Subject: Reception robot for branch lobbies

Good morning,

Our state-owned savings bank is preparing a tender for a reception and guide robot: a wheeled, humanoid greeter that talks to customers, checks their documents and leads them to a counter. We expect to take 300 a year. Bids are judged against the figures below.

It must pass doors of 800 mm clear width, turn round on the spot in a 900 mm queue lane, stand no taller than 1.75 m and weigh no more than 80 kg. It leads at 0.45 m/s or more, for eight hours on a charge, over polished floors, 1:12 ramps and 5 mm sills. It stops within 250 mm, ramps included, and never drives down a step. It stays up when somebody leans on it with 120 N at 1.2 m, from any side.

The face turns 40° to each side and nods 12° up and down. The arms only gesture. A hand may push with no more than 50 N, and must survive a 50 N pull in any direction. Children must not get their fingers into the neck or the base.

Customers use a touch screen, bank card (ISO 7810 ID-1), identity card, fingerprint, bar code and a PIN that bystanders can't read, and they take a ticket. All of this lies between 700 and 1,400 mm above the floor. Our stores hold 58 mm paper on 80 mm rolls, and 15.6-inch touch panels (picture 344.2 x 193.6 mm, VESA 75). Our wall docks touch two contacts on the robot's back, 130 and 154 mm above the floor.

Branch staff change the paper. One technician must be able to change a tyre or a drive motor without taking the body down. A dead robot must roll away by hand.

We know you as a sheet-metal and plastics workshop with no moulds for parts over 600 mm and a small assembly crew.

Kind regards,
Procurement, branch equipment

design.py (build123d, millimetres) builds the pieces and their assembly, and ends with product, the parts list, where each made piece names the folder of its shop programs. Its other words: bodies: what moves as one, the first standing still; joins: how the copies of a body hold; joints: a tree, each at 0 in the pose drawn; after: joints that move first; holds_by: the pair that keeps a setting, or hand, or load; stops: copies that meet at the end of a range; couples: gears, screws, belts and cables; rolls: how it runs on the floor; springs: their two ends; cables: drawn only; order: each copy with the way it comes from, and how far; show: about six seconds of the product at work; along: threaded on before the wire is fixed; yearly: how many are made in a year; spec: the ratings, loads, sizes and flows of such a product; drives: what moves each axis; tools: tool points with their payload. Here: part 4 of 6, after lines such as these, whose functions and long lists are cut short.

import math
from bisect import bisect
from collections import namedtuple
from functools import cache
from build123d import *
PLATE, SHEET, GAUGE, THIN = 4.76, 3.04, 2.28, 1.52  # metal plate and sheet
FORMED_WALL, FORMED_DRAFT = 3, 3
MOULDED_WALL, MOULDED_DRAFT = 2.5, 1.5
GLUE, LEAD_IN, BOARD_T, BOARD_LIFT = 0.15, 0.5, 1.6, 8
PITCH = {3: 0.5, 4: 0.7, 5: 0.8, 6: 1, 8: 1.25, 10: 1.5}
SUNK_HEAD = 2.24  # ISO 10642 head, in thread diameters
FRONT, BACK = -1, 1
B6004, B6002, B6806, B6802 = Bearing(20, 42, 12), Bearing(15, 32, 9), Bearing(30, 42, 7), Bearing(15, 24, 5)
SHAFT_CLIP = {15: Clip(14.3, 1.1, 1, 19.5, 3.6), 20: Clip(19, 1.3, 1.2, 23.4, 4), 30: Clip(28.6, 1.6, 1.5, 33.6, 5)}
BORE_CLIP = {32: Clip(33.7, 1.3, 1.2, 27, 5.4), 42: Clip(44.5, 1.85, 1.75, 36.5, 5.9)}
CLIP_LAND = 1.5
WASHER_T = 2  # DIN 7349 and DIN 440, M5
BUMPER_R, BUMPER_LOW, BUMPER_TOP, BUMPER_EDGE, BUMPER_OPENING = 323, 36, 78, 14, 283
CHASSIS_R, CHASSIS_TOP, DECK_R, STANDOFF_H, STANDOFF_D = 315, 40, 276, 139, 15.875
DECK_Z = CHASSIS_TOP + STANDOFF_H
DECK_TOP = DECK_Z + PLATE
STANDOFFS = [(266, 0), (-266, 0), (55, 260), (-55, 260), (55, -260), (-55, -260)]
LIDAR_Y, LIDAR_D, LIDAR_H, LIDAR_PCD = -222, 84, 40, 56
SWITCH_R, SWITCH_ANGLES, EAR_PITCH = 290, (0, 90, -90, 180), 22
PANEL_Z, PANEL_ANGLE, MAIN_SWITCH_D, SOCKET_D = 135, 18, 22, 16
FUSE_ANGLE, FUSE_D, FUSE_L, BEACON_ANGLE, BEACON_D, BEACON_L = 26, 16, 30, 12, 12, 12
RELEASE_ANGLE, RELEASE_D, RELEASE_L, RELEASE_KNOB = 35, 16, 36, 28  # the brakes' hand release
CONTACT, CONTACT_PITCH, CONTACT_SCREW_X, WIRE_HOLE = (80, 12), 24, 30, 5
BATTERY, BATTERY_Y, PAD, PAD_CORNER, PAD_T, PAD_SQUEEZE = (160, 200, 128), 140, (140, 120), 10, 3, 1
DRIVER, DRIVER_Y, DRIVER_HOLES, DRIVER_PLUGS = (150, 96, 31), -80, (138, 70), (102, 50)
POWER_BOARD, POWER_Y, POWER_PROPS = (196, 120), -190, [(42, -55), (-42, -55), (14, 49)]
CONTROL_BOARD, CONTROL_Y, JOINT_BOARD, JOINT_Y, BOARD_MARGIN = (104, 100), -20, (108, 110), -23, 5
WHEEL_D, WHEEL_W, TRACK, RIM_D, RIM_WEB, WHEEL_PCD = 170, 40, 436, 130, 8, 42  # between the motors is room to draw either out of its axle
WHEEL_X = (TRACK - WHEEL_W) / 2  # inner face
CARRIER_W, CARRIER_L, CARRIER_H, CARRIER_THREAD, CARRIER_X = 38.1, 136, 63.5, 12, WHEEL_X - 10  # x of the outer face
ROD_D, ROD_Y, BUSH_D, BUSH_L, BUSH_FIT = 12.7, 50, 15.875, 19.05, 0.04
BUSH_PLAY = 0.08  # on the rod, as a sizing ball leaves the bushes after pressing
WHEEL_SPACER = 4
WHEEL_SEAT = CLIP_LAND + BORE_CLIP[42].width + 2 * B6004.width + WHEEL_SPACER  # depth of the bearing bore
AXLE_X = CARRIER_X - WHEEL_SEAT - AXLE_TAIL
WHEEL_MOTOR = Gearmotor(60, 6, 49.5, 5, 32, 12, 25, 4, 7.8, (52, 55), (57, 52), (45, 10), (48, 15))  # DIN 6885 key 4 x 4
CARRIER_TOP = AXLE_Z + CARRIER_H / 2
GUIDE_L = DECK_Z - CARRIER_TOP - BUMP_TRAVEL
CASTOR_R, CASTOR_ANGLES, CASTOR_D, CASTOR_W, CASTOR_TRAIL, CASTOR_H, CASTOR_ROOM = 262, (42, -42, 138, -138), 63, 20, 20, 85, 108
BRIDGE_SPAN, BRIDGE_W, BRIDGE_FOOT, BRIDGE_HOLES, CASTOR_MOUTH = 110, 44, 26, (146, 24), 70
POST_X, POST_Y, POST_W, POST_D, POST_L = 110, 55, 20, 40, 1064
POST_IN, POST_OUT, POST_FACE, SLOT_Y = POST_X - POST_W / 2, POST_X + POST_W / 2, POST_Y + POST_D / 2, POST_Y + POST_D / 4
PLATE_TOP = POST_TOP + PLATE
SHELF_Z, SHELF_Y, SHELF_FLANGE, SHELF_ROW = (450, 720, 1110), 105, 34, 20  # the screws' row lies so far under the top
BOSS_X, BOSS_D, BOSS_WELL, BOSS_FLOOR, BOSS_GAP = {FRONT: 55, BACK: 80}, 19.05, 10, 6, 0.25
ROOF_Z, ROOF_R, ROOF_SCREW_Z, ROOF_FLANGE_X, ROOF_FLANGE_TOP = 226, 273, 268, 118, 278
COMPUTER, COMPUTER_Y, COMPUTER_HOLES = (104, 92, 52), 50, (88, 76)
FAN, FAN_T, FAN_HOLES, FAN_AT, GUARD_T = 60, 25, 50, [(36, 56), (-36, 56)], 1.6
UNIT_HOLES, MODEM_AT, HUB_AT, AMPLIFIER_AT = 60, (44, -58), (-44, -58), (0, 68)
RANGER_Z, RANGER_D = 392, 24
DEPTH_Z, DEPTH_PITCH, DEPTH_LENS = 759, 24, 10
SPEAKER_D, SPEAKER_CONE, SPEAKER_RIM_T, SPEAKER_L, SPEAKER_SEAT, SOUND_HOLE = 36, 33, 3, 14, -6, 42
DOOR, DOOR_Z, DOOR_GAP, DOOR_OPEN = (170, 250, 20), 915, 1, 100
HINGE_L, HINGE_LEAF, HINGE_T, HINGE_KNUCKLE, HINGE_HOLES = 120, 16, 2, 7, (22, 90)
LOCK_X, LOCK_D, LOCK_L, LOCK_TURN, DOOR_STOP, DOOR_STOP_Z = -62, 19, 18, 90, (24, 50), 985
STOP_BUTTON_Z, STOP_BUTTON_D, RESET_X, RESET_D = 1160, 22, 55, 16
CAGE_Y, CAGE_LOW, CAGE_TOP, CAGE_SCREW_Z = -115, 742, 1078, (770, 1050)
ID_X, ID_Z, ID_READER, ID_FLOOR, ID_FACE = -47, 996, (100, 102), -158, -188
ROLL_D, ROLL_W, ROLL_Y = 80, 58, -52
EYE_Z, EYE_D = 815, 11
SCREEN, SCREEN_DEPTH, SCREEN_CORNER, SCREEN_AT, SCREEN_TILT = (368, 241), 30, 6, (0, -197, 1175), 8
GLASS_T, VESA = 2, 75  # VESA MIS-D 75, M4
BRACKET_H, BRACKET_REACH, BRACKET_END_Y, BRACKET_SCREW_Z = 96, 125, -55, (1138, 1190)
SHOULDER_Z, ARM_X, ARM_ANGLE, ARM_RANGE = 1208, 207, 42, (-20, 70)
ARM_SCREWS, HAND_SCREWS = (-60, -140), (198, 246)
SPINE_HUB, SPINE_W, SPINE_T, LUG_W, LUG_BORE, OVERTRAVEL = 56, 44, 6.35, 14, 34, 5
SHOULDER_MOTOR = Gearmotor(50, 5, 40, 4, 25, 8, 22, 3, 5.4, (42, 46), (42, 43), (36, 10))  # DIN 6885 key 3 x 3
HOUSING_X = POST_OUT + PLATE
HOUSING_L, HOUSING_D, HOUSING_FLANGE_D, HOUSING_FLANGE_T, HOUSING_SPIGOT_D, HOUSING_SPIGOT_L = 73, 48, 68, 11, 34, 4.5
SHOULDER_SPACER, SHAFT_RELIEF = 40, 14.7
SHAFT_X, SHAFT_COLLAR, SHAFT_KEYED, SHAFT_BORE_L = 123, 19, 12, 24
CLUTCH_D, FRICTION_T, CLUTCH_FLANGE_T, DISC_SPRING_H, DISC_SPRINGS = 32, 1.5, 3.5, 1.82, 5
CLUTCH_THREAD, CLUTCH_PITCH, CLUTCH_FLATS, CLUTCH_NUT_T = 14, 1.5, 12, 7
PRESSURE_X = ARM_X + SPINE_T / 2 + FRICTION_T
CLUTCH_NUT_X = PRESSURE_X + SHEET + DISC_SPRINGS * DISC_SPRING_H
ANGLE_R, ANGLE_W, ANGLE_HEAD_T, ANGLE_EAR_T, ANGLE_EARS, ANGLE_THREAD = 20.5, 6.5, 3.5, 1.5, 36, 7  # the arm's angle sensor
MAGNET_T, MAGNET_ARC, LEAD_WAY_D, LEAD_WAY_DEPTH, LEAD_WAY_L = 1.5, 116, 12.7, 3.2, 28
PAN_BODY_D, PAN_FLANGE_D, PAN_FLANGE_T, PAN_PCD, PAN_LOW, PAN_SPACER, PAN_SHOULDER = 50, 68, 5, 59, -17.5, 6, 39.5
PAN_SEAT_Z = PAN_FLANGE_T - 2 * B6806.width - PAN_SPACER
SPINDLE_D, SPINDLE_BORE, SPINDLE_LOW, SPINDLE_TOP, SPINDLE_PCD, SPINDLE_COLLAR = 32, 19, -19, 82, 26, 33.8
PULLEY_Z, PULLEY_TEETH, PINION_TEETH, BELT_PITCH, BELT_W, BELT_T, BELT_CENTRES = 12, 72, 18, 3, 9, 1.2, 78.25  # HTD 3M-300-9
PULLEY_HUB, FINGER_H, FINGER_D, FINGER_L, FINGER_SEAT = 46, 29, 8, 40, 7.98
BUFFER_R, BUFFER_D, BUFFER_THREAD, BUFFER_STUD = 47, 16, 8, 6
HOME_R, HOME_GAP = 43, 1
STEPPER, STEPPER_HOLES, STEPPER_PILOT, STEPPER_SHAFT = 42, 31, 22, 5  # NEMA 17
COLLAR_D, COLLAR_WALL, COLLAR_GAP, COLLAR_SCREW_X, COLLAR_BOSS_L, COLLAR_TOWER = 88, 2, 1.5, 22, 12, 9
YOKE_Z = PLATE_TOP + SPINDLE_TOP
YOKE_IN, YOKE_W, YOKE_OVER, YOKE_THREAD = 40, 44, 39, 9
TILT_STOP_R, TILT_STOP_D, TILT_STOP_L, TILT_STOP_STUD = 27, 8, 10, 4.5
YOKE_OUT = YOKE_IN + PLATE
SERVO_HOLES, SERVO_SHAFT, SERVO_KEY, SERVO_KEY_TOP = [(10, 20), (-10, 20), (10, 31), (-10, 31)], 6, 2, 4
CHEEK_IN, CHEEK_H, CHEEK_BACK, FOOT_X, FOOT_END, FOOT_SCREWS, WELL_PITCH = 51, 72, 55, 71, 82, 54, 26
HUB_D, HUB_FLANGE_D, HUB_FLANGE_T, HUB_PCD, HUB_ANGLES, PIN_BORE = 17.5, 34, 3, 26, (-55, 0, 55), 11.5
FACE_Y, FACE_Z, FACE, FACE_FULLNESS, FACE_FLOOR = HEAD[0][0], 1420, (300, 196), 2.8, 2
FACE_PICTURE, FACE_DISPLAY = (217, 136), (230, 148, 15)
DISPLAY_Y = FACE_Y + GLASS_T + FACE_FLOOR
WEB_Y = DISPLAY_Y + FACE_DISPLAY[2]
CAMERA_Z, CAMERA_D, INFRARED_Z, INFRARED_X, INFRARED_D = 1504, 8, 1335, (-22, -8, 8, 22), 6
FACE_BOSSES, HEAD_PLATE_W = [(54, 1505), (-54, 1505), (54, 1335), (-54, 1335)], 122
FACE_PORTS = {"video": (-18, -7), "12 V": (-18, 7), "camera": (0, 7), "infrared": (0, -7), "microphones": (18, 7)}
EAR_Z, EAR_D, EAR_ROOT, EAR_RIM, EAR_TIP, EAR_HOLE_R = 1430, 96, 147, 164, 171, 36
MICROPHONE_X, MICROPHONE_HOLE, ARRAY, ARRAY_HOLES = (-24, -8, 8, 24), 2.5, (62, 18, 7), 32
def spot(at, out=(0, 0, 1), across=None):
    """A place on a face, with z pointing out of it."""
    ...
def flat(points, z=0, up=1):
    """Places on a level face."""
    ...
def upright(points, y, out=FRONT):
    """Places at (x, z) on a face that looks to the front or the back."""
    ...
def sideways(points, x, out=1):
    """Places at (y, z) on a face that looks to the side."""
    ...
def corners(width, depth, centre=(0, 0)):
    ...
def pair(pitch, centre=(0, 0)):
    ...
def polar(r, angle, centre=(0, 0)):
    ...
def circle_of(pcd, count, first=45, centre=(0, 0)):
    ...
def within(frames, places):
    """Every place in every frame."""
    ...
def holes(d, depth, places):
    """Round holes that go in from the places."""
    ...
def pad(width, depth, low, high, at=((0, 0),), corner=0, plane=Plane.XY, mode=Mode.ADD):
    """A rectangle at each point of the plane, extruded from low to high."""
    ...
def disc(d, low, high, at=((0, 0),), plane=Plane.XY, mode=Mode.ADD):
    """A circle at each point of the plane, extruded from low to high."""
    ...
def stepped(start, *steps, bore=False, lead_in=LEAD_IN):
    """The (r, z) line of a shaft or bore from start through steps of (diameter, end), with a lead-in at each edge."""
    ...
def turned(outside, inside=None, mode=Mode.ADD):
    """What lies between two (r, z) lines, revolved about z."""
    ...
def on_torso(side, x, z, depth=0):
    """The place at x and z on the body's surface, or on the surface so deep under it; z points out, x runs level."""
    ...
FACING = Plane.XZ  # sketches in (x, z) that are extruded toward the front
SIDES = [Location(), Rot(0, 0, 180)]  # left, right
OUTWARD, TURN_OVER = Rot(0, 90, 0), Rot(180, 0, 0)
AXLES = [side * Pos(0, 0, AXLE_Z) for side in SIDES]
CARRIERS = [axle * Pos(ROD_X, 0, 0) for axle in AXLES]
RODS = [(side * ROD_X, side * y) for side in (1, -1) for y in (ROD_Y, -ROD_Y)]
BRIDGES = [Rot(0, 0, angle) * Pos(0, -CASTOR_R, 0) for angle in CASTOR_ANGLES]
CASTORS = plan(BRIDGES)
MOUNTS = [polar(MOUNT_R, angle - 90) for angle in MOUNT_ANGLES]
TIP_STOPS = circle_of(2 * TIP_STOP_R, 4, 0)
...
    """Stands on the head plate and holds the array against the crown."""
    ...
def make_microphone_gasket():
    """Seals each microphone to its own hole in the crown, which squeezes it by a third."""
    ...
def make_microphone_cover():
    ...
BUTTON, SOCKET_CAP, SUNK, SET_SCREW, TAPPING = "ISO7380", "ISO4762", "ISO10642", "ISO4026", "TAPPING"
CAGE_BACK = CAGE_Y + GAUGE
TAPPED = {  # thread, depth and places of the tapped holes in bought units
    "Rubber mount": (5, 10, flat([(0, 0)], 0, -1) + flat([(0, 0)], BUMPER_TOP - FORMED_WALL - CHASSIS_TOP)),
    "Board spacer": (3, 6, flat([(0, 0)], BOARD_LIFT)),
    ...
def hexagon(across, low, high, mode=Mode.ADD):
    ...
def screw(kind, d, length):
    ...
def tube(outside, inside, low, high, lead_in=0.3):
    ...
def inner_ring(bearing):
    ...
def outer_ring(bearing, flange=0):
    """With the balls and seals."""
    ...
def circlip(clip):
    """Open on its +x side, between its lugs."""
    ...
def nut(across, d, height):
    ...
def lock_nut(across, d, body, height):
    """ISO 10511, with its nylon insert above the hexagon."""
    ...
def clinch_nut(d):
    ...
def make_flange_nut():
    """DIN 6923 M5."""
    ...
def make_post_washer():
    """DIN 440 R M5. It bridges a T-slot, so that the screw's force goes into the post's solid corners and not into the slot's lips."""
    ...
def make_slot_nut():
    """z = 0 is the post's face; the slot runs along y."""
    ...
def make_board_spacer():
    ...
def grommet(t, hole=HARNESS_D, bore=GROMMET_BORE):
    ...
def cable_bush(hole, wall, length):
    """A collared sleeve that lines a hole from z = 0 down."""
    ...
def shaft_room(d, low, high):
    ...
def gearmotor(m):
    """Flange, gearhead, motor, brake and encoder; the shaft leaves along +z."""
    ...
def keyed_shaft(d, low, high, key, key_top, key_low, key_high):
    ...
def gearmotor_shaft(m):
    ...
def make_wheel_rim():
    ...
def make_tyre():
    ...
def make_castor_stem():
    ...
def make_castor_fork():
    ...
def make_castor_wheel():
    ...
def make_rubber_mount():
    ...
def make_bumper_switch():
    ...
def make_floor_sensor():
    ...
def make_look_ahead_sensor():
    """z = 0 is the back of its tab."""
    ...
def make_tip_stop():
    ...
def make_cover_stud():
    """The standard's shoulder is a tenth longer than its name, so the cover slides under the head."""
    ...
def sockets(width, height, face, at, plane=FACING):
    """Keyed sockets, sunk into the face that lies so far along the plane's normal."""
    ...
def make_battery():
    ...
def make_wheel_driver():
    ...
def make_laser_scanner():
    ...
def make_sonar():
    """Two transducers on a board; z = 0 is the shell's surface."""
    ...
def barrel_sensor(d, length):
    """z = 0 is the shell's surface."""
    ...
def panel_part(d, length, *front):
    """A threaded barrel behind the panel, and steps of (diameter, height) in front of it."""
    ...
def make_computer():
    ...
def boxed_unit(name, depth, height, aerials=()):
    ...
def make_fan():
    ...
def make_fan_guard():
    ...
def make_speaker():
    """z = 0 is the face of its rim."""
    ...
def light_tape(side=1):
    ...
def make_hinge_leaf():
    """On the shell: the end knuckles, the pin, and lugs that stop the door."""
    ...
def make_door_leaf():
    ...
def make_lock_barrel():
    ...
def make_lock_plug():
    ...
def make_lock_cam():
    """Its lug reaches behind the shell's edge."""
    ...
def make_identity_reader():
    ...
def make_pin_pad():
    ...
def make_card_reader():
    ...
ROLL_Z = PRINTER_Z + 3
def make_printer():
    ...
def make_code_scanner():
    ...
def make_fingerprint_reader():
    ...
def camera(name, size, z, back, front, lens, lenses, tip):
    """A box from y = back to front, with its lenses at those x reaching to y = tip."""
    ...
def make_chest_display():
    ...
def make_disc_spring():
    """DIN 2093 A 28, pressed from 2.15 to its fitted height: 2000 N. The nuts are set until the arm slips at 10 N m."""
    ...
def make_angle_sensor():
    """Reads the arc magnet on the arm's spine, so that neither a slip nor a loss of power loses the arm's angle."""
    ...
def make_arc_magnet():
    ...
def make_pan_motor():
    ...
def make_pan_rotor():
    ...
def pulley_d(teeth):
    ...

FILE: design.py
def pulley(teeth, bore, hub, hub_low, hub_high):
    d, top = pulley_d(teeth), BELT_W + 2.2
    with BuildPart() as wheel:
        disc(d, 1.2, top)
        disc(1.9, 1.2, top, circle_of(d - 0.6, teeth, 0), mode=Mode.SUBTRACT)
        disc(d + 4, 0, 1.2)
        disc(d + 4, top, top + 1.2)
        disc(hub, hub_low, hub_high)
        disc(bore, -20, 30, mode=Mode.SUBTRACT)
    return wheel.part


def make_pan_pulley():
    with BuildPart() as wheel:
        add(pulley(PULLEY_TEETH, SPINDLE_D, PULLEY_HUB, 0, FINGER_H - PULLEY_Z + 7))
        holes(FINGER_D + 0.02, PULLEY_HUB / 2, upright([(0, FINGER_H - PULLEY_Z)], -PULLEY_HUB / 2))
    return wheel.part


def make_pan_pinion():
    with BuildPart() as wheel:
        add(pulley(PINION_TEETH, STEPPER_SHAFT + 0.02, 15, -7.5, 0))
        holes(3, 7.5, TAPPED["Pan pinion"][2])
    return wheel.part


def make_pan_belt():
    big, small = pulley_d(PULLEY_TEETH) / 2, pulley_d(PINION_TEETH) / 2
    lean = math.degrees(math.asin((big - small) / BELT_CENTRES))
    with BuildPart() as belt:
        with BuildSketch():
            for grow, mode in ((BELT_T, Mode.ADD), (0, Mode.SUBTRACT)):
                a, b = ([polar(r + grow, angle, centre) for angle in angles]
                        for r, centre, angles in ((big, (0, 0), (180 - lean, 270, lean)), (small, (0, BELT_CENTRES), (lean, 90, 180 - lean))))
                add(Face(Wire([Edge.make_three_point_arc(*a), Edge.make_line(a[2], b[0]), Edge.make_three_point_arc(*b),
                               Edge.make_line(b[2], a[0])])), mode=mode)
        extrude(amount=BELT_W)
    return belt.part


def stop_pin(d, length, stud_d, stud_l):
    """A round body with a hexagon socket, on a threaded stud."""
    with BuildPart() as part:
        turned([(stud_d / 2, -stud_l), (stud_d / 2, 0), (d / 2, 0), (d / 2, length - 0.5), (d / 2 - 0.5, length)])
        hexagon(3, length - 3, length, Mode.SUBTRACT)
    return part.part


def make_stop_finger():
    with BuildPart() as dowel:
        turned(stepped(0, (FINGER_D, FINGER_L), lead_in=0.8))
    return dowel.part


def make_home_sensor():
    with BuildPart() as sensor:
        turned(stepped(-14, (8, FINGER_H - FINGER_D / 2 - HOME_GAP)))
    return sensor.part


def make_tilt_servo():
    with BuildPart() as servo:
        pad(30, 50, 2, YOKE_IN, [(0, 11)], 3)
        shaft_room(SERVO_SHAFT, YOKE_IN - 14, YOKE_IN)
        holes(*TAPPED["Tilt servo"])
    return servo.part


def make_face_display():
    with BuildPart() as display:
        pad(FACE_PICTURE[0] - 0.6, FACE_PICTURE[1] - 0.6, -DISPLAY_Y, -FACE_Y - 0.2, [(0, FACE_Z)], 1, FACING)
        pad(*FACE_DISPLAY[:2], 1.5 - WEB_Y, -DISPLAY_Y - 0.1, [(0, FACE_Z)], plane=FACING)
        pad(VESA + 20, VESA + 20, -WEB_Y, 1.5 - WEB_Y, [(0, FACE_Z)], 5, FACING)
        pad(FACE_PICTURE[0] - 0.6, FACE_PICTURE[1] - 0.6, -DISPLAY_Y - 0.1, -DISPLAY_Y, [(0, FACE_Z)], 1, FACING)
        sockets(13, 7, -WEB_Y, [(x, FACE_Z + z) for x, z in FACE_PORTS.values()])
        holes(*TAPPED["Face display"])
    return display.part


def make_microphone_array():
    with BuildPart() as array:
        pad(*ARRAY[:2], 0, ARRAY[2], corner=2)
        holes(MICROPHONE_HOLE, 1, flat([(x, 0) for x in MICROPHONE_X], ARRAY[2]))
        sockets(8, 3.5, -ARRAY[1] / 2, [(0, ARRAY[2] / 2)])
        holes(*TAPPED["Microphone array"])
    return array.part


# ======================================================================== Where each copy stands

def along(frames, *stations):
    """Places on the x axis of each frame, with z pointing along it."""
    return within(frames, [Pos(x, 0, 0) * OUTWARD for x in stations])


def lifted(places, z, up=1):
    return within(places, flat([(0, 0)], z, up))


def under_hinge(x, y):
    """The place of a nut inside the shell's curve, on which its outer corner bears."""
    corner = (HINGE * Pos(x + math.copysign(3.1, x), y, -FORMED_WALL)).position
    return HINGE * Pos(x, y, (HINGE.inverse() * on_torso(BACK, corner.X, corner.Z, FORMED_WALL)).position.Z) * TURN_OVER


HERE = [Location()]
WHEEL_SEAT_X, SHOULDER_SEAT_X = CARRIER_X - WHEEL_SEAT, SHAFT_X + SHAFT_SEAT
WHEEL_MOTORS, SHOULDER_MOTORS = along(AXLES, CARRIER_X - CARRIER_W), along(SHOULDERS, POST_OUT)
WHEEL_BEARINGS = along(AXLES, WHEEL_SEAT_X, WHEEL_SEAT_X + B6004.width + WHEEL_SPACER)
SHOULDER_BEARINGS = along(SHOULDERS, SHOULDER_SEAT_X, SHOULDER_SEAT_X + B6002.width + SHOULDER_SPACER)
PAN_BEARINGS = [NECK * Pos(0, 0, z) for z in (PAN_SEAT_Z, PAN_SEAT_Z + B6806.width + PAN_SPACER)]
TILT_BEARINGS = lifted(TILTS, YOKE_OUT + 1 - B6802.width)
PINION_AT = NECK * Pos(0, BELT_CENTRES, PULLEY_Z)
LOWER, MIDDLE, UPPER = ([Pos(0, 0, z)] for z in SHELF_Z)
SPACER_SEATS = sum(BOARD_FEET.values(), [])
SHELF_SEATS = [place for z in SHELF_Z for place in outer_sides(pair(2 * SLOT_Y, (0, z - SHELF_ROW)))]
BRACKET_SEATS = outer_sides([(-SLOT_Y, z) for z in BRACKET_SCREW_Z])
CAGE_SEATS = outer_sides([(-SLOT_Y, z) for z in CAGE_SCREW_Z])
ROOF_SEATS = upright(pair(2 * POST_X, (0, ROOF_SCREW_Z)), -POST_FACE)
PLATE_SEATS = within(SHOULDERS, sideways(SIDE_SCREWS, POST_OUT))
CONTACT_SEATS = within(CONTACTS, flat(pair(2 * CONTACT_SCREW_X)))
ARM_SEATS = within(ARMS, upright([(0, -abs(s)) for s in ARM_SCREWS + HAND_SCREWS], SPINE_T / 2))
SPINES = [spot((i * ARM_X, 0, SHOULDER_Z), (1, 0, 0), (0, *polar(1, 270 - ARM_ANGLE))) for i in (1, -1)]
SPRING_STACK = [place for k in range(DISC_SPRINGS) for place in flat([(0, 0)], (k + k % 2) * DISC_SPRING_H, (-1) ** k)]  # in series
PANEL_NUT_T, CAM_Z = 3, -LOCK_L - 4

AT = {
    "Chassis plate": flat([(0, 0)], CHASSIS_TOP),
    "Deck": flat([(0, 0)], DECK_TOP),
    "Battery clamp": flat([(0, 0)], CHASSIS_TOP),
    "Castor bracket": lifted(BRIDGES, CHASSIS_TOP),
    "Castor stem": flat(CASTORS),
    "Castor fork": flat(CASTORS),
    "Castor nut": flat(CASTORS, CASTOR_H + PLATE),
    "Castor wheel": along(flat([(x, y + CASTOR_TRAIL) for x, y in CASTORS], CASTOR_D / 2), 0),
    "Standoff": flat(STANDOFFS, CHASSIS_TOP),
    "Guide rod": flat(RODS, CHASSIS_TOP),
    "Rod washer": flat(RODS, CHASSIS_TOP - PLATE, -1),
    "Drop stop": flat(RODS, CHASSIS_TOP),
    "Wheel spring": flat(RODS, CARRIER_TOP),
    "Spring guide": flat(RODS, DECK_Z - GUIDE_L),
    "Wheel carrier": CARRIERS,
    "Upper bush": flat(RODS, CARRIER_TOP - BUSH_L),
    "Lower bush": flat(RODS, CARRIER_TOP - CARRIER_H),
    "Wheel outer ring": WHEEL_BEARINGS,
    "Wheel inner ring": WHEEL_BEARINGS,
    "Wheel spacer": along(AXLES, WHEEL_SEAT_X + B6004.width),
    "Wheel inner spacer": along(AXLES, WHEEL_SEAT_X + B6004.width),
    "Wheel bore clip": along(AXLES, CARRIER_X - CLIP_LAND - BORE_CLIP[42].width),
    "Axle clip": along(AXLES, WHEEL_SEAT_X - SHAFT_CLIP[20].thickness),
    "Wheel axle": along(AXLES, AXLE_X),
    "Wheel motor": WHEEL_MOTORS,
    "Wheel motor shaft": WHEEL_MOTORS,
    "Wheel rim": along(AXLES, WHEEL_X),
    "Tyre": along(AXLES, WHEEL_X),
    "Battery": flat([(0, BATTERY_Y)], CHASSIS_TOP),
    "Battery pad": flat([(0, BATTERY_Y)], CHASSIS_TOP + BATTERY[2]),
    "Wheel driver": flat([(0, DRIVER_Y)], CHASSIS_TOP),
    "Board spacer": SPACER_SEATS,
    "Power board": flat([(0, POWER_Y)], CHASSIS_TOP + BOARD_LIFT),
    "Base controller": flat([(0, CONTROL_Y)], DECK_TOP + BOARD_LIFT),
    "Joint board": flat([(0, JOINT_Y)], SHELF_Z[2] + BOARD_LIFT),
    "Bumper switch": SWITCHES,
    "Floor sensor": CLIFFS,
    "Rubber mount": flat(MOUNTS, CHASSIS_TOP),
    "Tip stop": flat(TIP_STOPS, CHASSIS_TOP - PLATE, -1),
    "Look-ahead sensor": lifted(LOOKOUTS, -GAUGE),
    "Cover stud": flat(COVER_STUDS, DECK_TOP),
    "Cover lap": lifted(LAPS, -FORMED_WALL - 0.37),
    "Brake release": [RELEASE],
    "Brake release nut": lifted([RELEASE], -FORMED_WALL - 0.15, -1),
    "Laser scanner": flat([(0, LIDAR_Y)], DECK_TOP),
    "Base sonar": BASE_SONARS,
    "Main switch": [MAIN_SWITCH],
    "Main switch nut": lifted([MAIN_SWITCH], -FORMED_WALL - 0.4, -1),
    "Charge socket": [SOCKET],
    "Charge socket nut": lifted([SOCKET], -FORMED_WALL - 0.2, -1),
    "Main fuse": [MAIN_FUSE],
    "Charge fuse": [CHARGE_FUSE],
    "Fuse nut": lifted([MAIN_FUSE, CHARGE_FUSE], -FORMED_WALL - 0.15, -1),
    "Dock receiver": BEACONS,
    "Charge contact": CONTACTS,
    "Contact insert": CONTACT_SEATS,
    "Post": [spot((x, y, DECK_TOP), across=(y, 0, 0)) for x, y in POSTS],
    "Slot nut": ROOF_SEATS,
    "Shelf nut": lifted(SHELF_SEATS, -POST_W - SHEET, -1),
    "Screen bracket nut": lifted(BRACKET_SEATS, -POST_W - GAUGE, -1),
    "Shelf washer": SHELF_SEATS,
    "Screen bracket washer": BRACKET_SEATS,
    "Cage washer": lifted(CAGE_SEATS, -POST_W, -1),
    "Shoulder washer": lifted(PLATE_SEATS, -POST_W, -1),
    "Cage flange nut": lifted(CAGE_SEATS, -POST_W - WASHER_T, -1),
    "Shoulder flange nut": lifted(PLATE_SEATS, -POST_W - WASHER_T, -1),
    "Lower shelf": LOWER,
    "Middle shelf": MIDDLE,
    "Upper shelf": UPPER,
    "Clinch nut": lifted(BOSSES[BACK], -SHEET, -1),
    "Cage nut": upright(FASCIA_SCREWS, CAGE_BACK, BACK),
    "Deck grommet": flat(DECK_HOLES, DECK_TOP),
    "Shelf grommet": within(LOWER + MIDDLE + UPPER, flat(HARNESS_HOLES)),
    "Computer": within(LOWER, flat([(0, -COMPUTER_Y), (0, COMPUTER_Y)])),
    "Fan": within(MIDDLE, flat(FAN_AT)),
    "Fan guard": within(MIDDLE, flat(FAN_AT, FAN_T)),
    "Modem": within(MIDDLE, flat([MODEM_AT])),
    "USB hub": within(MIDDLE, flat([HUB_AT])),
    "Amplifier": within(UPPER, flat([AMPLIFIER_AT])),
    "Lower front boss": BOSSES[FRONT][:2],
    "Middle front boss": BOSSES[FRONT][2:4],
    "Upper front boss": BOSSES[FRONT][4:],
    "Boss insert": lifted(BOSSES[FRONT], 0, -1),
    "Lower back boss": BOSSES[BACK][:2],
    "Middle back boss": BOSSES[BACK][2:4],
    "Upper back boss": BOSSES[BACK][4:],
    "Skirt sonar": SKIRT_SONARS,
    "Range sensor": [RANGER],
    "Left speaker grille": GRILLES[:1],
    "Right speaker grille": GRILLES[1:],
    "Stop button": [STOP_BUTTON],
    "Stop button nut": lifted([STOP_BUTTON], -FORMED_WALL - 0.05, -1),
    "Reset button": [RESET],
    "Reset button nut": lifted([RESET], -FORMED_WALL - 0.2, -1),
    "Seam strip": SIDES,
    "Hinge leaf": [HINGE],
    "Door leaf": [HINGE],
    "Hinge nut": [under_hinge(*at) for at in HINGE_SCREWS],
    "Door stop": [on_torso(BACK, -DOOR[0] / 2, DOOR_STOP_Z, FORMED_WALL + 0.4)],
    "Lock barrel": [LOCK],
    "Lock plug": [LOCK],
    "Lock cam": [LOCK],
    "Lock nut": lifted([LOCK], -FORMED_WALL - 0.25, -1),
    "Cam washer": lifted([LOCK], CAM_Z, -1),
    "PIN pad": [PIN_FLOOR],
    "Paper roll": along([Pos(0, ROLL_Y, ROLL_Z)], -ROLL_W / 2),
    "Screen housing": [SCREEN_FRAME],
    "Chest display": [SCREEN_FRAME],
    "Screen bezel": [SCREEN_FRAME],
    "Screen plate": [SCREEN_FRAME],
    "Screen bracket": [SCREEN_FRAME],
    "Shoulder plate": within(SHOULDERS, sideways([(0, 0)], POST_OUT)),
    "Shoulder housing": along(SHOULDERS, HOUSING_X),
    "Shoulder motor": SHOULDER_MOTORS,
    "Shoulder motor shaft": SHOULDER_MOTORS,
    "Shoulder shaft": along(SHOULDERS, SHAFT_X),
    "Shoulder outer ring": SHOULDER_BEARINGS,
    "Shoulder inner ring": SHOULDER_BEARINGS,
    "Shoulder spacer": along(SHOULDERS, SHOULDER_SEAT_X + B6002.width),
    "Shoulder inner spacer": along(SHOULDERS, SHOULDER_SEAT_X + B6002.width),
    "Shoulder bore clip": along(SHOULDERS, HOUSING_X + HOUSING_GROOVE[2]),
    "Shoulder shaft clip": along(SHOULDERS, SHOULDER_SEAT_X - SHAFT_CLIP[15].thickness),
    "Friction disc": along(SHOULDERS, SHAFT_X + SHAFT_FACE, ARM_X + SPINE_T / 2),
    "Pressure plate": along(SHOULDERS, PRESSURE_X),
    "Disc spring": within(along(SHOULDERS, PRESSURE_X + SHEET), SPRING_STACK),
    "Clutch nut": along(SHOULDERS, CLUTCH_NUT_X, CLUTCH_NUT_X + CLUTCH_NUT_T),
    "Angle sensor": along(SHOULDERS, HOUSING_X + HOUSING_L),
    "Arc magnet": [spine * Rot(0, 0, sum(ARM_RANGE) / 2) * Pos(0, 0, -i * (SPINE_T + MAGNET_T) / 2) for spine, i in zip(SPINES, (1, -1))],
    "Arm spine": SPINES,
    "Inner arm shell": ARMS,
    "Outer arm shell": ARMS,
    "Inner hand shell": HANDS,
    "Outer hand shell": HANDS,
    "Arm insert": ARM_SEATS,
    "Top plate": [NECK],
    "Pan housing": [NECK],
    "Pan spindle": [NECK],
    "Pan outer ring": PAN_BEARINGS,
    "Pan inner ring": PAN_BEARINGS,
    "Pan spacer": lifted([NECK], PAN_SEAT_Z + B6806.width),
    "Pan retainer": lifted([NECK], PAN_FLANGE_T),
    "Spindle clip": lifted([NECK], PAN_SEAT_Z - SHAFT_CLIP[30].thickness),
    "Pan pulley": lifted([NECK], PULLEY_Z),
    "Pan belt": lifted([NECK], PULLEY_Z + 1.7),
    "Pan motor": [STEPPER_AT],
    "Pan rotor": [STEPPER_AT * Rot(0, 0, -45)],
    "Pan pinion": [PINION_AT],
    "Stop finger": within([NECK], upright([(0, FINGER_H)], -SPINDLE_BORE / 2)),
    "Pan buffer": within([NECK], flat(BUFFERS)),
    "Home sensor": within([NECK], flat([(0, -HOME_R)])),
    "Home sensor nut": within([NECK], flat([(0, -HOME_R)], -PLATE, -1) + flat([(0, -HOME_R)])),
    "Speaker": lifted(GRILLES, SPEAKER_SEAT),
    "Neck collar": flat([(0, 0)], YOKE_Z),
    "Yoke": flat([(0, 0)], YOKE_Z),
    "Head cheek": TILTS,
    "Tilt servo": TILTS[:1],
    "Servo shaft": TILTS[:1],
    "Tilt hub": TILTS[:1],
    "Tilt pin": TILTS[1:],
    "Tilt outer ring": TILT_BEARINGS,
    "Tilt inner ring": TILT_BEARINGS,
    "Yoke bush": flat([(0, 0)], YOKE_Z + PLATE),
    "Tilt stop pin": TILT_STOPS,
    "Face window": upright([(0, 0)], FACE_Y + GLASS_T),
    "Ear pod": within(SIDES, sideways([(0, EAR_Z)], EAR_ROOT)),
    "Microphone array": [ARRAY_AT],
    "Microphone gasket": lifted([ARRAY_AT], ARRAY[2]),
    "Microphone cover": [CROWN_AT],
}
SCREWS = {  # standard, thread, length, places. Those in metal have a locking patch
    "Bracket screw": (BUTTON, 5, 10, within(BRIDGES, flat(corners(*BRIDGE_HOLES), CHASSIS_TOP + PLATE))),
    "Chassis screw": (BUTTON, 5, 14, flat(STANDOFFS, CHASSIS_TOP - PLATE, -1)),
    "Rod foot screw": (BUTTON, 5, 14, lifted(AT["Rod washer"], WASHER_T)),
    "Deck screw": (SUNK, 5, 14, flat(STANDOFFS, DECK_TOP)),
    "Rod screw": (BUTTON, 5, 14, flat(RODS, DECK_TOP)),
    "Wheel motor screw": (SOCKET_CAP, 5, 16, within(WHEEL_MOTORS, flat(corners(WHEEL_MOTOR.holes, WHEEL_MOTOR.holes), -WHEEL_MOTOR.flange_t, -1))),
    "Wheel screw": (SOCKET_CAP, 5, 14, within(AT["Wheel rim"], flat(circle_of(WHEEL_PCD, 4), RIM_WEB))),
    "Clamp screw": (BUTTON, 5, 8, flat(CLAMP_HOLES, CHASSIS_TOP + THIN)),
    "Driver screw": (BUTTON, 4, 8, flat(corners(*DRIVER_HOLES, (0, DRIVER_Y)), CHASSIS_TOP + 3)),
    "Board screw": (BUTTON, 3, 6, lifted(SPACER_SEATS, BOARD_LIFT + BOARD_T)),
    "Switch screw": (SOCKET_CAP, 3, 14, within(SWITCHES, flat(pair(EAR_PITCH), 10))),
    "Floor sensor screw": (BUTTON, 3, 6, within(CLIFFS, flat(pair(EAR_PITCH), 2))),
    "Mount screw": (BUTTON, 5, 12, flat(MOUNTS, CHASSIS_TOP - PLATE, -1)),
    "Bumper screw": (BUTTON, 5, 10, flat(MOUNTS, BUMPER_TOP)),
    "Scanner screw": (BUTTON, 3, 10, flat(LIDAR_HOLES, DECK_Z, -1)),
    "Cover screw": (BUTTON, 4, 8, within(LAPS, flat(LAP_SCREWS, -0.03))),
    "Look-ahead screw": (BUTTON, 3, 6, within(LOOKOUTS, flat(pair(EAR_PITCH)))),
    "Contact screw": (SUNK, 3, 8, lifted(CONTACT_SEATS, SHEET)),
    "Post foot screw": (SOCKET_CAP, 5, 20, flat(POST_PORTS, DECK_Z, -1)),
    "Post head screw": (BUTTON, 5, 20, flat(POST_PORTS, PLATE_TOP)),
    "Shelf screw": (BUTTON, 5, 30, lifted(SHELF_SEATS, WASHER_T)),
    "Roof screw": (BUTTON, 5, 10, lifted(ROOF_SEATS, 2 * GAUGE)),
    "Cage screw": (BUTTON, 5, 35, lifted(CAGE_SEATS, GAUGE)),
    "Screen bracket screw": (BUTTON, 5, 30, lifted(BRACKET_SEATS, WASHER_T)),
    "Screen plate screw": (BUTTON, 4, 6, within([SCREEN_FRAME], outer_sides(SCREEN_EARS, SCREEN_EAR_X))),

    "Shoulder plate screw": (BUTTON, 5, 35, lifted(PLATE_SEATS, PLATE)),
    "Computer screw": (BUTTON, 3, 8, within(LOWER, flat(COMPUTER_SCREWS, -SHEET, -1))),
    "Fan screw": (SOCKET_CAP, 3, 30, within(MIDDLE, flat(FAN_SCREWS, FAN_T + GUARD_T))),
    "Modem screw": (BUTTON, 3, 8, within(AT["Modem"] + AT["USB hub"], flat(pair(UNIT_HOLES), -SHEET, -1))),
    "Amplifier screw": (BUTTON, 3, 8, within(AT["Amplifier"], flat(pair(UNIT_HOLES), -SHEET, -1))),
    "Front shell screw": (SOCKET_CAP, 4, 10, lifted(BOSSES[FRONT], -SHEET, -1)),
    "Back shell screw": (SUNK, 4, 12, lifted(BOSSES[BACK], BOSS_FLOOR - (BOSS_WELL - 4 * SUNK_HEAD) / 2)),
    "Seam screw": (BUTTON, 3, 8, seam_screws(1) + seam_screws(-1)),
    "Hinge screw": (BUTTON, 3, 10, within([HINGE], flat(HINGE_SCREWS, HINGE_T))),
    "Cam screw": (BUTTON, 4, 8, lifted([LOCK], CAM_Z - 1, -1)),
    "Reader screw": (BUTTON, 3, 8, upright(CARD_SCREWS + PRINTER_SCREWS, CAGE_Y)),
    "Sensor screw": (BUTTON, 3, 8, upright(sum(SENSOR_SCREWS.values(), []), CAGE_BACK, BACK)),
    "Identity reader screw": (BUTTON, 3, 8, upright(ID_SCREWS, ID_FLOOR + MOULDED_WALL, BACK)),
    "PIN pad screw": (BUTTON, 3, 6, within([PIN_FLOOR], flat(pair(50), -MOULDED_WALL, -1))),
    "Fascia screw": (BUTTON, 4, 8, upright(FASCIA_SCREWS, CAGE_Y - MOULDED_WALL)),
    "Screen screw": (BUTTON, 4, 12, within([SCREEN_FRAME], flat(corners(VESA, VESA), -SCREEN_DEPTH - GAUGE, -1))),
    "Shoulder motor screw": (SOCKET_CAP, 4, 20, within(SHOULDER_MOTORS,
        flat(corners(SHOULDER_MOTOR.holes, SHOULDER_MOTOR.holes), -SHOULDER_MOTOR.flange_t, -1))),
    "Angle sensor screw": (BUTTON, 3, 6, within(AT["Angle sensor"], flat(ANGLE_SCREWS, ANGLE_EAR_T))),
    "Arm screw": (SOCKET_CAP, 4, 16, lifted(ARM_SEATS, SPINE_T + MOULDED_WALL)),
    "Pan housing screw": (BUTTON, 4, 12, within([NECK], flat(circle_of(PAN_PCD, 4), PAN_FLANGE_T + GAUGE))),
    "Pan motor screw": (SOCKET_CAP, 3, 8, STEPPER_SCREWS),
    "Pinion screw": (SET_SCREW, 3, 5, within([PINION_AT], upright([(0, -4)], 7, BACK))),
    "Yoke screw": (SOCKET_CAP, 3, 12, flat(circle_of(SPINDLE_PCD, 4), YOKE_Z + PLATE)),
    "Collar screw": (TAPPING, 2.9, 13, flat(pair(2 * COLLAR_SCREW_X), YOKE_Z + PLATE)),
    "Servo screw": (BUTTON, 3, 10, within(TILTS[:1], flat(SERVO_HOLES, YOKE_OUT))),
    "Hub screw": (SOCKET_CAP, 3, 6, within(TILTS, flat(HUB_HOLES, HUB_FACE + HUB_FLANGE_T))),
    "Cheek screw": (BUTTON, 3, 6, upright(CHEEK_SCREWS, WEB_Y + 2 * SHEET, BACK)),
    "Face display screw": (BUTTON, 4, 8, upright(corners(VESA, VESA, (0, FACE_Z)), WEB_Y + SHEET, BACK)),
    "Camera screw": (BUTTON, 3, 8, upright(CAMERA_SCREWS + INFRARED_SCREWS, WEB_Y + SHEET, BACK)),
    "Microphone screw": (BUTTON, 3, 6, within([ARRAY_AT], flat(pair(ARRAY_HOLES), -THIN, -1))),
    "Microphone bracket screw": (BUTTON, 3, 5, upright(MICROPHONE_SCREWS, WEB_Y + SHEET + THIN, BACK)),
    "Head front screw": (TAPPING, 2.9, 13, upright(FACE_BOSSES, WEB_Y + SHEET, BACK)),
    "Head back screw": (BUTTON, 3, 6, upright(BACK_WELLS, CHEEK_BACK + MOULDED_WALL, BACK)),
}
AT |= {name: row[3] for name, row in SCREWS.items()}


def placed(name, piece):
    """The copies of a piece; one that isn't listed is drawn where it stands."""
    return [place * piece for place in AT.get(name, HERE)]


def screws(name):
    return placed(name, screw(*SCREWS[name][:3]))


if __name__ == "__main__":
    assembly = Compound(children=[
        *placed("Chassis plate", make_chassis_plate()),  # Chassis plate
        *placed("Castor bracket", make_castor_bracket()),  # Castor bracket
        *placed("Castor stem", make_castor_stem()),  # Castor stem
        *placed("Castor fork", make_castor_fork()),  # Castor fork
        *placed("Castor wheel", make_castor_wheel()),  # Castor wheel
        *placed("Castor nut", lock_nut(16, 10, 8.4, 11.4)),  # Castor nut
        *placed("Standoff", make_standoff()),  # Standoff
        *placed("Guide rod", make_guide_rod()),  # Guide rod
        *placed("Rod washer", washer(15, 5.3, WASHER_T)),  # Rod washer
        *placed("Drop stop", make_drop_stop()),  # Drop stop
        *placed("Wheel spring", make_wheel_spring()),  # Wheel spring
        *placed("Spring guide", make_spring_guide()),  # Spring guide
        *placed("Wheel carrier", make_wheel_carrier()),  # Wheel carrier
        *placed("Upper bush", tube(BUSH_D + BUSH_FIT, ROD_D + BUSH_PLAY, 0, BUSH_L)),  # Upper bush
        *placed("Lower bush", tube(BUSH_D + BUSH_FIT, ROD_D + BUSH_PLAY, 0, BUSH_L)),  # Lower bush
        *placed("Wheel outer ring", outer_ring(B6004)),  # Wheel outer ring
        *placed("Wheel inner ring", inner_ring(B6004)),  # Wheel inner ring
        *placed("Wheel spacer", make_wheel_spacer()),  # Wheel spacer
        *placed("Wheel inner spacer", make_wheel_inner_spacer()),  # Wheel inner spacer
        *placed("Wheel bore clip", circlip(BORE_CLIP[42])),  # Wheel bore clip
        *placed("Wheel axle", make_wheel_axle()),  # Wheel axle
        *placed("Axle clip", circlip(SHAFT_CLIP[20])),  # Axle clip
        *placed("Wheel motor", gearmotor(WHEEL_MOTOR)),  # Wheel motor
        *placed("Wheel motor shaft", gearmotor_shaft(WHEEL_MOTOR)),  # Wheel motor shaft
        *placed("Wheel rim", make_wheel_rim()),  # Wheel rim
        *placed("Tyre", make_tyre()),  # Tyre
        *placed("Battery", make_battery()),  # Battery
        *placed("Battery pad", make_battery_pad()),  # Battery pad
        *placed("Battery clamp", make_battery_clamp()),  # Battery clamp
        *placed("Wheel driver", make_wheel_driver()),  # Wheel driver
        *placed("Board spacer", make_board_spacer()),  # Board spacer
        *placed("Power board", make_power_board()),  # Power board
        *placed("Bumper switch", make_bumper_switch()),  # Bumper switch
        *placed("Floor sensor", make_floor_sensor()),  # Floor sensor
        *placed("Rubber mount", make_rubber_mount()),  # Rubber mount
        *placed("Bumper", make_bumper()),  # Bumper
        *placed("Rear bumper", make_rear_bumper()),  # Rear bumper
        *placed("Tip stop", make_tip_stop()),  # Tip stop
        *placed("Deck", make_deck()),  # Deck
        *placed("Deck grommet", grommet(PLATE)),  # Deck grommet
        *placed("Base controller", make_base_controller()),  # Base controller
        *placed("Laser scanner", make_laser_scanner()),  # Laser scanner
        *placed("Base cover", make_base_cover()),  # Base cover
        *placed("Rear base cover", make_rear_base_cover()),  # Rear base cover
        *placed("Cover lap", make_cover_lap()),  # Cover lap
        *placed("Cover stud", make_cover_stud()),  # Cover stud
        *placed("Brake release", panel_part(RELEASE_D, RELEASE_L, (RELEASE_D + 4, 2), (8, 5), (RELEASE_KNOB, 8))),  # Brake release
        *placed("Brake release nut", nut(19, RELEASE_D, PANEL_NUT_T)),  # Brake release nut
        *placed("Base sonar", make_sonar()),  # Base sonar
        *placed("Main switch", panel_part(MAIN_SWITCH_D, 28, (MAIN_SWITCH_D + 3, 2), (MAIN_SWITCH_D - 4, 3.5))),  # Main switch
        *placed("Main switch nut", nut(27, MAIN_SWITCH_D, PANEL_NUT_T)),  # Main switch nut
        *placed("Charge socket", panel_part(SOCKET_D, 20, (SOCKET_D + 4, 2), (SOCKET_D, 7))),  # Charge socket
        *placed("Charge socket nut", nut(19, SOCKET_D, PANEL_NUT_T)),  # Charge socket nut
        *placed("Main fuse", panel_part(FUSE_D, FUSE_L, (FUSE_D + 4, 2), (FUSE_D, 6))),  # Main fuse
        *placed("Charge fuse", panel_part(FUSE_D, FUSE_L, (FUSE_D + 4, 2), (FUSE_D, 6))),  # Charge fuse
        *placed("Fuse nut", nut(19, FUSE_D, PANEL_NUT_T)),  # Fuse nut
        *placed("Dock receiver", barrel_sensor(BEACON_D, BEACON_L)),  # Dock receiver
        *placed("Contact block", make_contact_block()),  # Contact block
        *placed("Contact insert", tube(4, 3, -5, 0, 0.1)),  # Contact insert
        *placed("Charge contact", make_charge_contact()),  # Charge contact
        *placed("Slot wall", make_slot_wall()),  # Slot wall
        *placed("Slot roof", make_slot_roof()),  # Slot roof
        *placed("Look-ahead sensor", make_look_ahead_sensor()),  # Look-ahead sensor
        *placed("Post", make_post()),  # Post
        *placed("Slot nut", make_slot_nut()),  # Slot nut
        *placed("Lower shelf", make_lower_shelf()),  # Lower shelf
        *placed("Middle shelf", make_middle_shelf()),  # Middle shelf
        *placed("Upper shelf", make_upper_shelf()),  # Upper shelf
        *placed("Clinch nut", clinch_nut(4)),  # Clinch nut
        *placed("Shelf nut", clinch_nut(5)),  # Shelf nut
        *placed("Shelf washer", make_post_washer()),  # Shelf washer
        *placed("Shelf grommet", grommet(SHEET)),  # Shelf grommet
        *placed("Computer", make_computer()),  # Computer
        *placed("Fan", make_fan()),  # Fan
        *placed("Fan guard", make_fan_guard()),  # Fan guard
        *placed("Modem", boxed_unit("Modem", 40, 24, pair(56))),  # Modem
        *placed("USB hub", boxed_unit("USB hub", 40, 36)),  # USB hub
        *placed("Amplifier", boxed_unit("Amplifier", 40, 25)),  # Amplifier
        *placed("Joint board", make_joint_board()),  # Joint board
        *placed("Module cage", make_module_cage()),  # Module cage
        *placed("Cage nut", clinch_nut(4)),  # Cage nut
        *placed("Cage washer", make_post_washer()),  # Cage washer
        *placed("Cage flange nut", make_flange_nut()),  # Cage flange nut
        *placed("Card reader", make_card_reader()),  # Card reader
        *placed("Printer", make_printer()),  # Printer
        *placed("Paper roll", tube(ROLL_D, 12, 0, ROLL_W)),  # Paper roll
        *placed("Code scanner", make_code_scanner()),  # Code scanner
        *placed("Fingerprint reader", make_fingerprint_reader()),  # Fingerprint reader
        *placed("Presence camera", camera("Presence camera", (28, 14), EYE_Z, CAGE_Y, -186, EYE_D, [0], -198)),  # Presence camera
        *placed("Depth camera", camera("Depth camera", (84, 22), DEPTH_Z, CAGE_Y, -190, DEPTH_LENS, [-DEPTH_PITCH, 0, DEPTH_PITCH],
                                       -199)),  # Depth camera
        *placed("Fascia", make_fascia()),  # Fascia
        *placed("Identity reader", make_identity_reader()),  # Identity reader
        *placed("PIN pad", make_pin_pad()),  # PIN pad
        *placed("Front shell", make_front_shell()),  # Front shell
        *placed("Lower front boss", make_lower_front_boss()),  # Lower front boss
        *placed("Middle front boss", make_middle_front_boss()),  # Middle front boss
        *placed("Upper front boss", make_upper_front_boss()),  # Upper front boss
        *placed("Boss insert", tube(5, 4, -8, 0, 0.1)),  # Boss insert
        *placed("Arm insert", tube(5, 4, -8, 0, 0.1)),  # Arm insert
        *placed("Skirt sonar", make_sonar()),  # Skirt sonar
        *placed("Range sensor", barrel_sensor(RANGER_D, 26)),  # Range sensor
        *placed("Left light strip", make_left_light_strip()),  # Left light strip
        *placed("Right light strip", make_right_light_strip()),  # Right light strip
        *placed("Left light tape", light_tape(1)),  # Left light tape
        *placed("Right light tape", light_tape(-1)),  # Right light tape
        *placed("Seam strip", make_seam_strip()),  # Seam strip
        *placed("Back shell", make_back_shell()),  # Back shell
        *placed("Lower back boss", make_lower_back_boss()),  # Lower back boss
        *placed("Middle back boss", make_middle_back_boss()),  # Middle back boss
        *placed("Upper back boss", make_upper_back_boss()),  # Upper back boss
        *placed("Stop button", panel_part(STOP_BUTTON_D, 36, (29, 6), (16, 12), (38, 24))),  # Stop button
        *placed("Stop button nut", nut(27, STOP_BUTTON_D, PANEL_NUT_T)),  # Stop button nut
        *placed("Reset button", panel_part(RESET_D, 24, (RESET_D + 3, 2), (RESET_D - 4, 3.5))),  # Reset button
        *placed("Reset button nut", nut(19, RESET_D, PANEL_NUT_T)),  # Reset button nut
        *placed("Door stop", make_door_stop()),  # Door stop
        *placed("Hinge leaf", make_hinge_leaf()),  # Hinge leaf
        *placed("Door leaf", make_door_leaf()),  # Door leaf
        *placed("Hinge nut", lock_nut(5.5, 3, 2.4, 4)),  # Hinge nut
        *placed("Rear door", make_rear_door()),  # Rear door
        *placed("Lock barrel", make_lock_barrel()),  # Lock barrel
        *placed("Lock nut", nut(22, LOCK_D, PANEL_NUT_T)),  # Lock nut
        *placed("Lock plug", make_lock_plug()),  # Lock plug
        *placed("Lock cam", make_lock_cam()),  # Lock cam
        *placed("Cam washer", washer(12, 4.3, 1)),  # Cam washer
        *placed("Left speaker grille", make_left_speaker_grille()),  # Left speaker grille
        *placed("Right speaker grille", make_right_speaker_grille()),  # Right speaker grille
        *placed("Screen bracket", make_screen_bracket()),  # Screen bracket
        *placed("Screen bracket nut", clinch_nut(5)),  # Screen bracket nut
        *placed("Screen bracket washer", make_post_washer()),  # Screen bracket washer
        *placed("Screen plate", make_screen_plate()),  # Screen plate
        *placed("Screen housing", make_screen_housing()),  # Screen housing
        *placed("Chest display", make_chest_display()),  # Chest display
        *placed("Screen bezel", make_screen_bezel()),  # Screen bezel
        *placed("Shoulder plate", make_shoulder_plate()),  # Shoulder plate
        *placed("Shoulder washer", make_post_washer()),  # Shoulder washer
        *placed("Shoulder flange nut", make_flange_nut()),  # Shoulder flange nut
        *placed("Shoulder housing", make_shoulder_housing()),  # Shoulder housing
        *placed("Shoulder outer ring", outer_ring(B6002)),  # Shoulder outer ring
        *placed("Shoulder inner ring", inner_ring(B6002)),  # Shoulder inner ring
        *placed("Shoulder spacer", make_shoulder_spacer()),  # Shoulder spacer
        *placed("Shoulder inner spacer", make_shoulder_inner_spacer()),  # Shoulder inner spacer
        *placed("Shoulder bore clip", circlip(BORE_CLIP[32])),  # Shoulder bore clip
        *placed("Shoulder shaft", make_shoulder_shaft()),  # Shoulder shaft
        *placed("Shoulder shaft clip", circlip(SHAFT_CLIP[15])),  # Shoulder shaft clip
        *placed("Shoulder motor", gearmotor(SHOULDER_MOTOR)),  # Shoulder motor
        *placed("Shoulder motor shaft", gearmotor_shaft(SHOULDER_MOTOR)),  # Shoulder motor shaft
        *placed("Friction disc", make_friction_disc()),  # Friction disc
        *placed("Arm spine", make_arm_spine()),  # Arm spine
        *placed("Disc spring", make_disc_spring()),  # Disc spring
        *placed("Pressure plate", make_pressure_plate()),  # Pressure plate
        *placed("Clutch nut", nut(21, CLUTCH_THREAD, CLUTCH_NUT_T)),  # Clutch nut
        *placed("Angle sensor", make_angle_sensor()),  # Angle sensor
        *placed("Arc magnet", make_arc_magnet()),  # Arc magnet
        *placed("Inner arm shell", make_inner_arm_shell()),  # Inner arm shell
        *placed("Outer arm shell", make_outer_arm_shell()),  # Outer arm shell
        *placed("Inner hand shell", make_inner_hand_shell()),  # Inner hand shell
        *placed("Outer hand shell", make_outer_hand_shell()),  # Outer hand shell
        *placed("Top plate", make_top_plate()),  # Top plate
        *placed("Pan housing", make_pan_housing()),  # Pan housing
        *placed("Pan outer ring", outer_ring(B6806)),  # Pan outer ring
        *placed("Pan inner ring", inner_ring(B6806)),  # Pan inner ring
        *placed("Pan spacer", make_pan_spacer()),  # Pan spacer
        *placed("Pan retainer", make_pan_retainer()),  # Pan retainer
        *placed("Pan spindle", make_pan_spindle()),  # Pan spindle
        *placed("Spindle clip", circlip(SHAFT_CLIP[30])),  # Spindle clip
        *placed("Pan pulley", make_pan_pulley()),  # Pan pulley
        *placed("Stop finger", make_stop_finger()),  # Stop finger
        *placed("Pan buffer", stop_pin(BUFFER_D, FINGER_H + 5, BUFFER_THREAD, BUFFER_STUD)),  # Pan buffer
        *placed("Home sensor", make_home_sensor()),  # Home sensor
        *placed("Home sensor nut", nut(13, 8, 4)),  # Home sensor nut
        *placed("Pan motor", make_pan_motor()),  # Pan motor
        *placed("Pan rotor", make_pan_rotor()),  # Pan rotor
        *placed("Pan pinion", make_pan_pinion()),  # Pan pinion
        *placed("Pan belt", make_pan_belt()),  # Pan belt
        *placed("Speaker", make_speaker()),  # Speaker
        *placed("Neck collar", make_neck_collar()),  # Neck collar
        *placed("Yoke", make_yoke()),  # Yoke
        *placed("Yoke bush", cable_bush(SPINDLE_BORE, 1, PLATE)),  # Yoke bush
        *placed("Tilt outer ring", outer_ring(B6802, 26.5)),  # Tilt outer ring
        *placed("Tilt inner ring", inner_ring(B6802)),  # Tilt inner ring
        *placed("Tilt servo", make_tilt_servo()),  # Tilt servo
        *placed("Servo shaft", keyed_shaft(SERVO_SHAFT, YOKE_IN - 14, CHEEK_IN - 0.5, SERVO_KEY, SERVO_KEY_TOP, YOKE_IN + 2,
                                           CHEEK_IN - 1.5)),  # Servo shaft
        *placed("Tilt stop pin", stop_pin(TILT_STOP_D, TILT_STOP_L, 5, TILT_STOP_STUD)),  # Tilt stop pin
        *placed("Tilt hub", make_tilt_hub()),  # Tilt hub
        *placed("Tilt pin", make_tilt_pin()),  # Tilt pin
        *placed("Head plate", make_head_plate()),  # Head plate
        *placed("Head cheek", make_head_cheek()),  # Head cheek
        *placed("Face display", make_face_display()),  # Face display
        *placed("Face camera", camera("Face camera", (26, 12), CAMERA_Z, WEB_Y, DISPLAY_Y + 2, CAMERA_D - 0.4, [0], FACE_Y + 0.3)),  # Face camera
        *placed("Infrared camera", camera("Infrared camera", (56, 12), INFRARED_Z, WEB_Y, DISPLAY_Y + 2, INFRARED_D - 0.4, INFRARED_X,
                                          FACE_Y + 0.3)),  # Infrared camera
        *placed("Microphone array", make_microphone_array()),  # Microphone array
        *placed("Microphone bracket", make_microphone_bracket()),  # Microphone bracket
        *placed("Microphone gasket", make_microphone_gasket()),  # Microphone gasket
        *placed("Head front", make_head_front()),  # Head front
        *placed("Face window", make_face_window()),  # Face window
        *placed("Microphone cover", make_microphone_cover()),  # Microphone cover
        *placed("Ear pod", make_ear_pod()),  # Ear pod
        *placed("Head back", make_head_back()),  # Head back
        *screws("Bracket screw"),  # Bracket screw
        *screws("Chassis screw"),  # Chassis screw
        *screws("Rod foot screw"),  # Rod foot screw
        *screws("Deck screw"),  # Deck screw
        *screws("Rod screw"),  # Rod screw
        *screws("Wheel motor screw"),  # Wheel motor screw
        *screws("Wheel screw"),  # Wheel screw
        *screws("Clamp screw"),  # Clamp screw
        *screws("Driver screw"),  # Driver screw
        *screws("Board screw"),  # Board screw
        *screws("Switch screw"),  # Switch screw
        *screws("Floor sensor screw"),  # Floor sensor screw
        *screws("Mount screw"),  # Mount screw
        *screws("Bumper screw"),  # Bumper screw
        *screws("Scanner screw"),  # Scanner screw
        *screws("Cover screw"),  # Cover screw
        *screws("Look-ahead screw"),  # Look-ahead screw
        *screws("Contact screw"),  # Contact screw
        *screws("Post foot screw"),  # Post foot screw
        *screws("Post head screw"),  # Post head screw
        *screws("Shelf screw"),  # Shelf screw
        *screws("Roof screw"),  # Roof screw
        *screws("Cage screw"),  # Cage screw
        *screws("Screen bracket screw"),  # Screen bracket screw
        *screws("Shoulder plate screw"),  # Shoulder plate screw
        *screws("Computer screw"),  # Computer screw
        *screws("Fan screw"),  # Fan screw
        *screws("Modem screw"),  # Modem screw
        *screws("Amplifier screw"),  # Amplifier screw
        *screws("Front shell screw"),  # Front shell screw
        *screws("Back shell screw"),  # Back shell screw
        *screws("Seam screw"),  # Seam screw
        *screws("Hinge screw"),  # Hinge screw
        *screws("Cam screw"),  # Cam screw
        *screws("Reader screw"),  # Reader screw
        *screws("Sensor screw"),  # Sensor screw
        *screws("Identity reader screw"),  # Identity reader screw
        *screws("PIN pad screw"),  # PIN pad screw
        *screws("Fascia screw"),  # Fascia screw
        *screws("Screen plate screw"),  # Screen plate screw
        *screws("Screen screw"),  # Screen screw
        *screws("Shoulder motor screw"),  # Shoulder motor screw
        *screws("Angle sensor screw"),  # Angle sensor screw
        *screws("Arm screw"),  # Arm screw
        *screws("Pan housing screw"),  # Pan housing screw
        *screws("Pan motor screw"),  # Pan motor screw
        *screws("Pinion screw"),  # Pinion screw
        *screws("Yoke screw"),  # Yoke screw
        *screws("Collar screw"),  # Collar screw
        *screws("Servo screw"),  # Servo screw
        *screws("Hub screw"),  # Hub screw
        *screws("Cheek screw"),  # Cheek screw
        *screws("Face display screw"),  # Face display screw
        *screws("Camera screw"),  # Camera screw
        *screws("Microphone screw"),  # Microphone screw
        *screws("Microphone bracket screw"),  # Microphone bracket screw
        *screws("Head front screw"),  # Head front screw
        *screws("Head back screw"),  # Head back screw
    ])


# ======================================================================== The product

def every(*names):
    return [f"{name}-{k + 1}" for name in names for k in range(len(AT.get(name, HERE)))]


def share(k, sets, *names):
    """The copies in set k of so many like sets."""
    return [copy for name in names for count in [len(every(name)) // sets] for copy in every(name)[k * count:(k + 1) * count]]


def joined(how, name, host):
    """Each copy is joined to its own copy of the host."""
    guests, hosts = every(name), every(host)
    return [[guest, hosts[k * len(hosts) // len(guests)], how] for k, guest in enumerate(guests)]


def point(place, *at):
    return list((place * Pos(*at)).position) if at else list(place.position)


def normal(place, sign=1):
    return list(Plane(place).z_dir * sign)


def put(copies, way=None, travel=60):
    copies = every(copies) if isinstance(copies, str) else copies
    return {"put": copies, "from": way, "travel": travel} if way else {"put": copies}


def insert(copies, travel=25, sign=1):
    """Steps for copies that come in along their own z."""
    steps = {}
    for copy in every(copies) if isinstance(copies, str) else copies:
        name, number = copy.rsplit("-", 1)
        steps.setdefault(tuple(round(v, 4) for v in normal(AT[name][int(number) - 1], sign)), []).append(copy)
    return [put(group, list(way), travel) for way, group in steps.items()]


def group(name, steps, way, travel):
    """Built on the bench, then put in as one."""
    return [{"group": name, "steps": steps}, put(["@" + name], way, travel)]


def thread(male, d, pitch, start, end):
    return {"male": male, "d": d, "pitch": pitch, "from": list(start), "to": list(end)}


def bought(name, grams, finish, material=None, threads=(), **more):
    return {"bought": name, "grams": grams, "finish": finish, **({"material": material} if material else {}),
            **({"threads": list(threads)} if threads else {}), **more}


def tapped(name):
    d, depth, places = TAPPED[name]
    return [thread(False, d, PITCH[d], point(place), point(place, 0, 0, -depth)) for place in places]


def stud(d, length, pitch=1):
    return [thread(True, d, pitch, (0, 0, 0), (0, 0, -length))]


def panel_nut(d, pitch=1):
    return bought(f"panel nut M{d} x {pitch}", round(d / 6, 1), "nickel", "brass C360", [thread(False, d, pitch, (0, 0, 0), (0, 0, PANEL_NUT_T))])


def clip(name, grams):
    return bought(name, grams, "blackened steel", "spring steel", flexible=True)


UP, DOWN, AHEAD, BEHIND, LEFT, RIGHT = [0, 0, 1], [0, 0, -1], [0, -1, 0], [0, 1, 0], [1, 0, 0], [-1, 0, 0]
LEFT_RIGHT = [(0, "left", LEFT, RIGHT), (1, "right", RIGHT, LEFT)]  # set, name, outward, inward
WHITE, GREY, DARK, BLACK, LIT = "#f4f3ee plastic", "#747a76 plastic", "#33363a plastic", "black plastic", "#f6b8ae plastic"
MADE = {  # material and finish
    ("ABS", WHITE): ["Front shell", "Back shell", "Base cover", "Rear base cover", "Rear door", "Door stop", "Fascia", "Head front", "Head back",
                     "Ear pod", "Inner arm shell", "Outer arm shell", "Inner hand shell", "Outer hand shell",
                     "Lower front boss", "Middle front boss", "Upper front boss", "Lower back boss", "Middle back boss", "Upper back boss"],
    ("ABS", GREY): ["Bumper", "Rear bumper"],
    ("ABS", "#c9cbc6 plastic"): ["Screen housing"],
    ("ABS", DARK): ["Neck collar", "Contact block"],
    ("resin", "#9a9ea3 plastic"): ["Left speaker grille", "Right speaker grille", "Microphone cover"],
    ("acrylic", LIT): ["Left light strip", "Right light strip"],
    ("acrylic", BLACK): ["Face window", "Screen bezel"],
    ("acetal (POM)", BLACK): ["Spring guide"],
    ("phenolic laminate", "#6b4a2b plastic"): ["Friction disc"],
    ("rubber", "black rubber"): ["Drop stop"],
    ("foam", "dark grey foam"): ["Battery pad", "Microphone gasket"],
    ("mild steel S235", "zinc steel"): ["Chassis plate", "Deck", "Castor bracket", "Pressure plate"],
    ("steel DC01", "zinc steel"): ["Battery clamp", "Module cage", "Screen bracket", "Screen plate", "Pan retainer"],
    ("steel C45", "blackened steel"): ["Wheel axle", "Shoulder shaft", "Tilt hub", "Tilt pin"],
    ("hardened shaft steel", "steel"): ["Guide rod"],
    ("spring steel", "steel"): ["Wheel spring"],
    ("brass C260", "nickel"): ["Charge contact"],
    ("aluminium 5052-H32", "aluminium"): ["Lower shelf", "Middle shelf", "Upper shelf", "Slot roof", "Yoke", "Head plate", "Head cheek",
                                          "Microphone bracket", "Seam strip", "Cover lap"],
    ("aluminium 5052-H32", "#f4f3ee paint"): ["Slot wall"],
    ("aluminium 6061-T6", "aluminium"): ["Top plate", "Shoulder plate", "Arm spine", "Standoff", "Wheel carrier", "Wheel spacer",
                                         "Shoulder housing", "Shoulder spacer", "Pan housing", "Pan spindle", "Pan spacer",
                                         "Wheel inner spacer", "Shoulder inner spacer"],
    ("aluminium 6063-T6", "aluminium"): ["Post"],
    ("FR4", "green plastic"): ["Power board", "Base controller", "Joint board"],
}
CASTOR, WHEEL = "swivel castor 63 x 20, M10 stem, 50 kg", "drive wheel 170 x 40, rubber on aluminium, 4 holes on 42"
WHEEL_DRIVE = "brushless gear motor 24 V 60 W, 50:1, with encoder and spring-applied brake 0.1 Nm with hand release lever"
SHOULDER_DRIVE = "DC gear motor 24 V 25 W, 100:1, with encoder"
PAN_DRIVE, TILT_DRIVE = "stepper motor NEMA 17, 0.45 Nm, 1.7 A, with encoder", "bus servo 24 V, 4 Nm, with absolute encoder"
SONAR, BUSH = "ultrasonic sensor 5 V 0.1 W", "sintered bronze bush 1/2 x 5/8 x 3/4 in"
DOOR_HINGE, CAM_LOCK = "surface hinge 120 x 32 with stop", "cam lock 19 x 18"
LIGHT_TAPE = "LED tape 12 V 4 W with keyed socket"
POST_WASHER = bought("large washer DIN 440 R M5", 3.6, "zinc steel", "steel")
FLANGE_NUT = bought("serrated flange nut DIN 6923 M5", 1.8, "zinc steel", "steel", [thread(False, 5, PITCH[5], (0, 0, 0), (0, 0, 5))])
BOUGHT = {
    "Castor stem": bought(CASTOR, 60, "zinc steel", "steel", [thread(True, 10, 1.5, (0, 0, CASTOR_H + 17), (0, 0, CASTOR_H))]),
    "Castor fork": bought(CASTOR, 85, "zinc steel", "steel"),
    "Castor wheel": bought(CASTOR, 68, GREY, "PA6"),
    "Castor nut": {"bought": "ISO7040 M10"},
    "Rod washer": bought("heavy washer DIN 7349 M5", 2.4, "zinc steel", "steel"),

    "Upper bush": bought(BUSH, 9, "bronze", "sintered bronze"),
    "Lower bush": bought(BUSH, 9, "bronze", "sintered bronze"),
    "Wheel outer ring": {"bought": "BEARING 6004"},
    "Wheel inner ring": {"bought": "BEARING 6004"},
    "Wheel bore clip": clip("circlip DIN 472 42 x 1.75", 5),
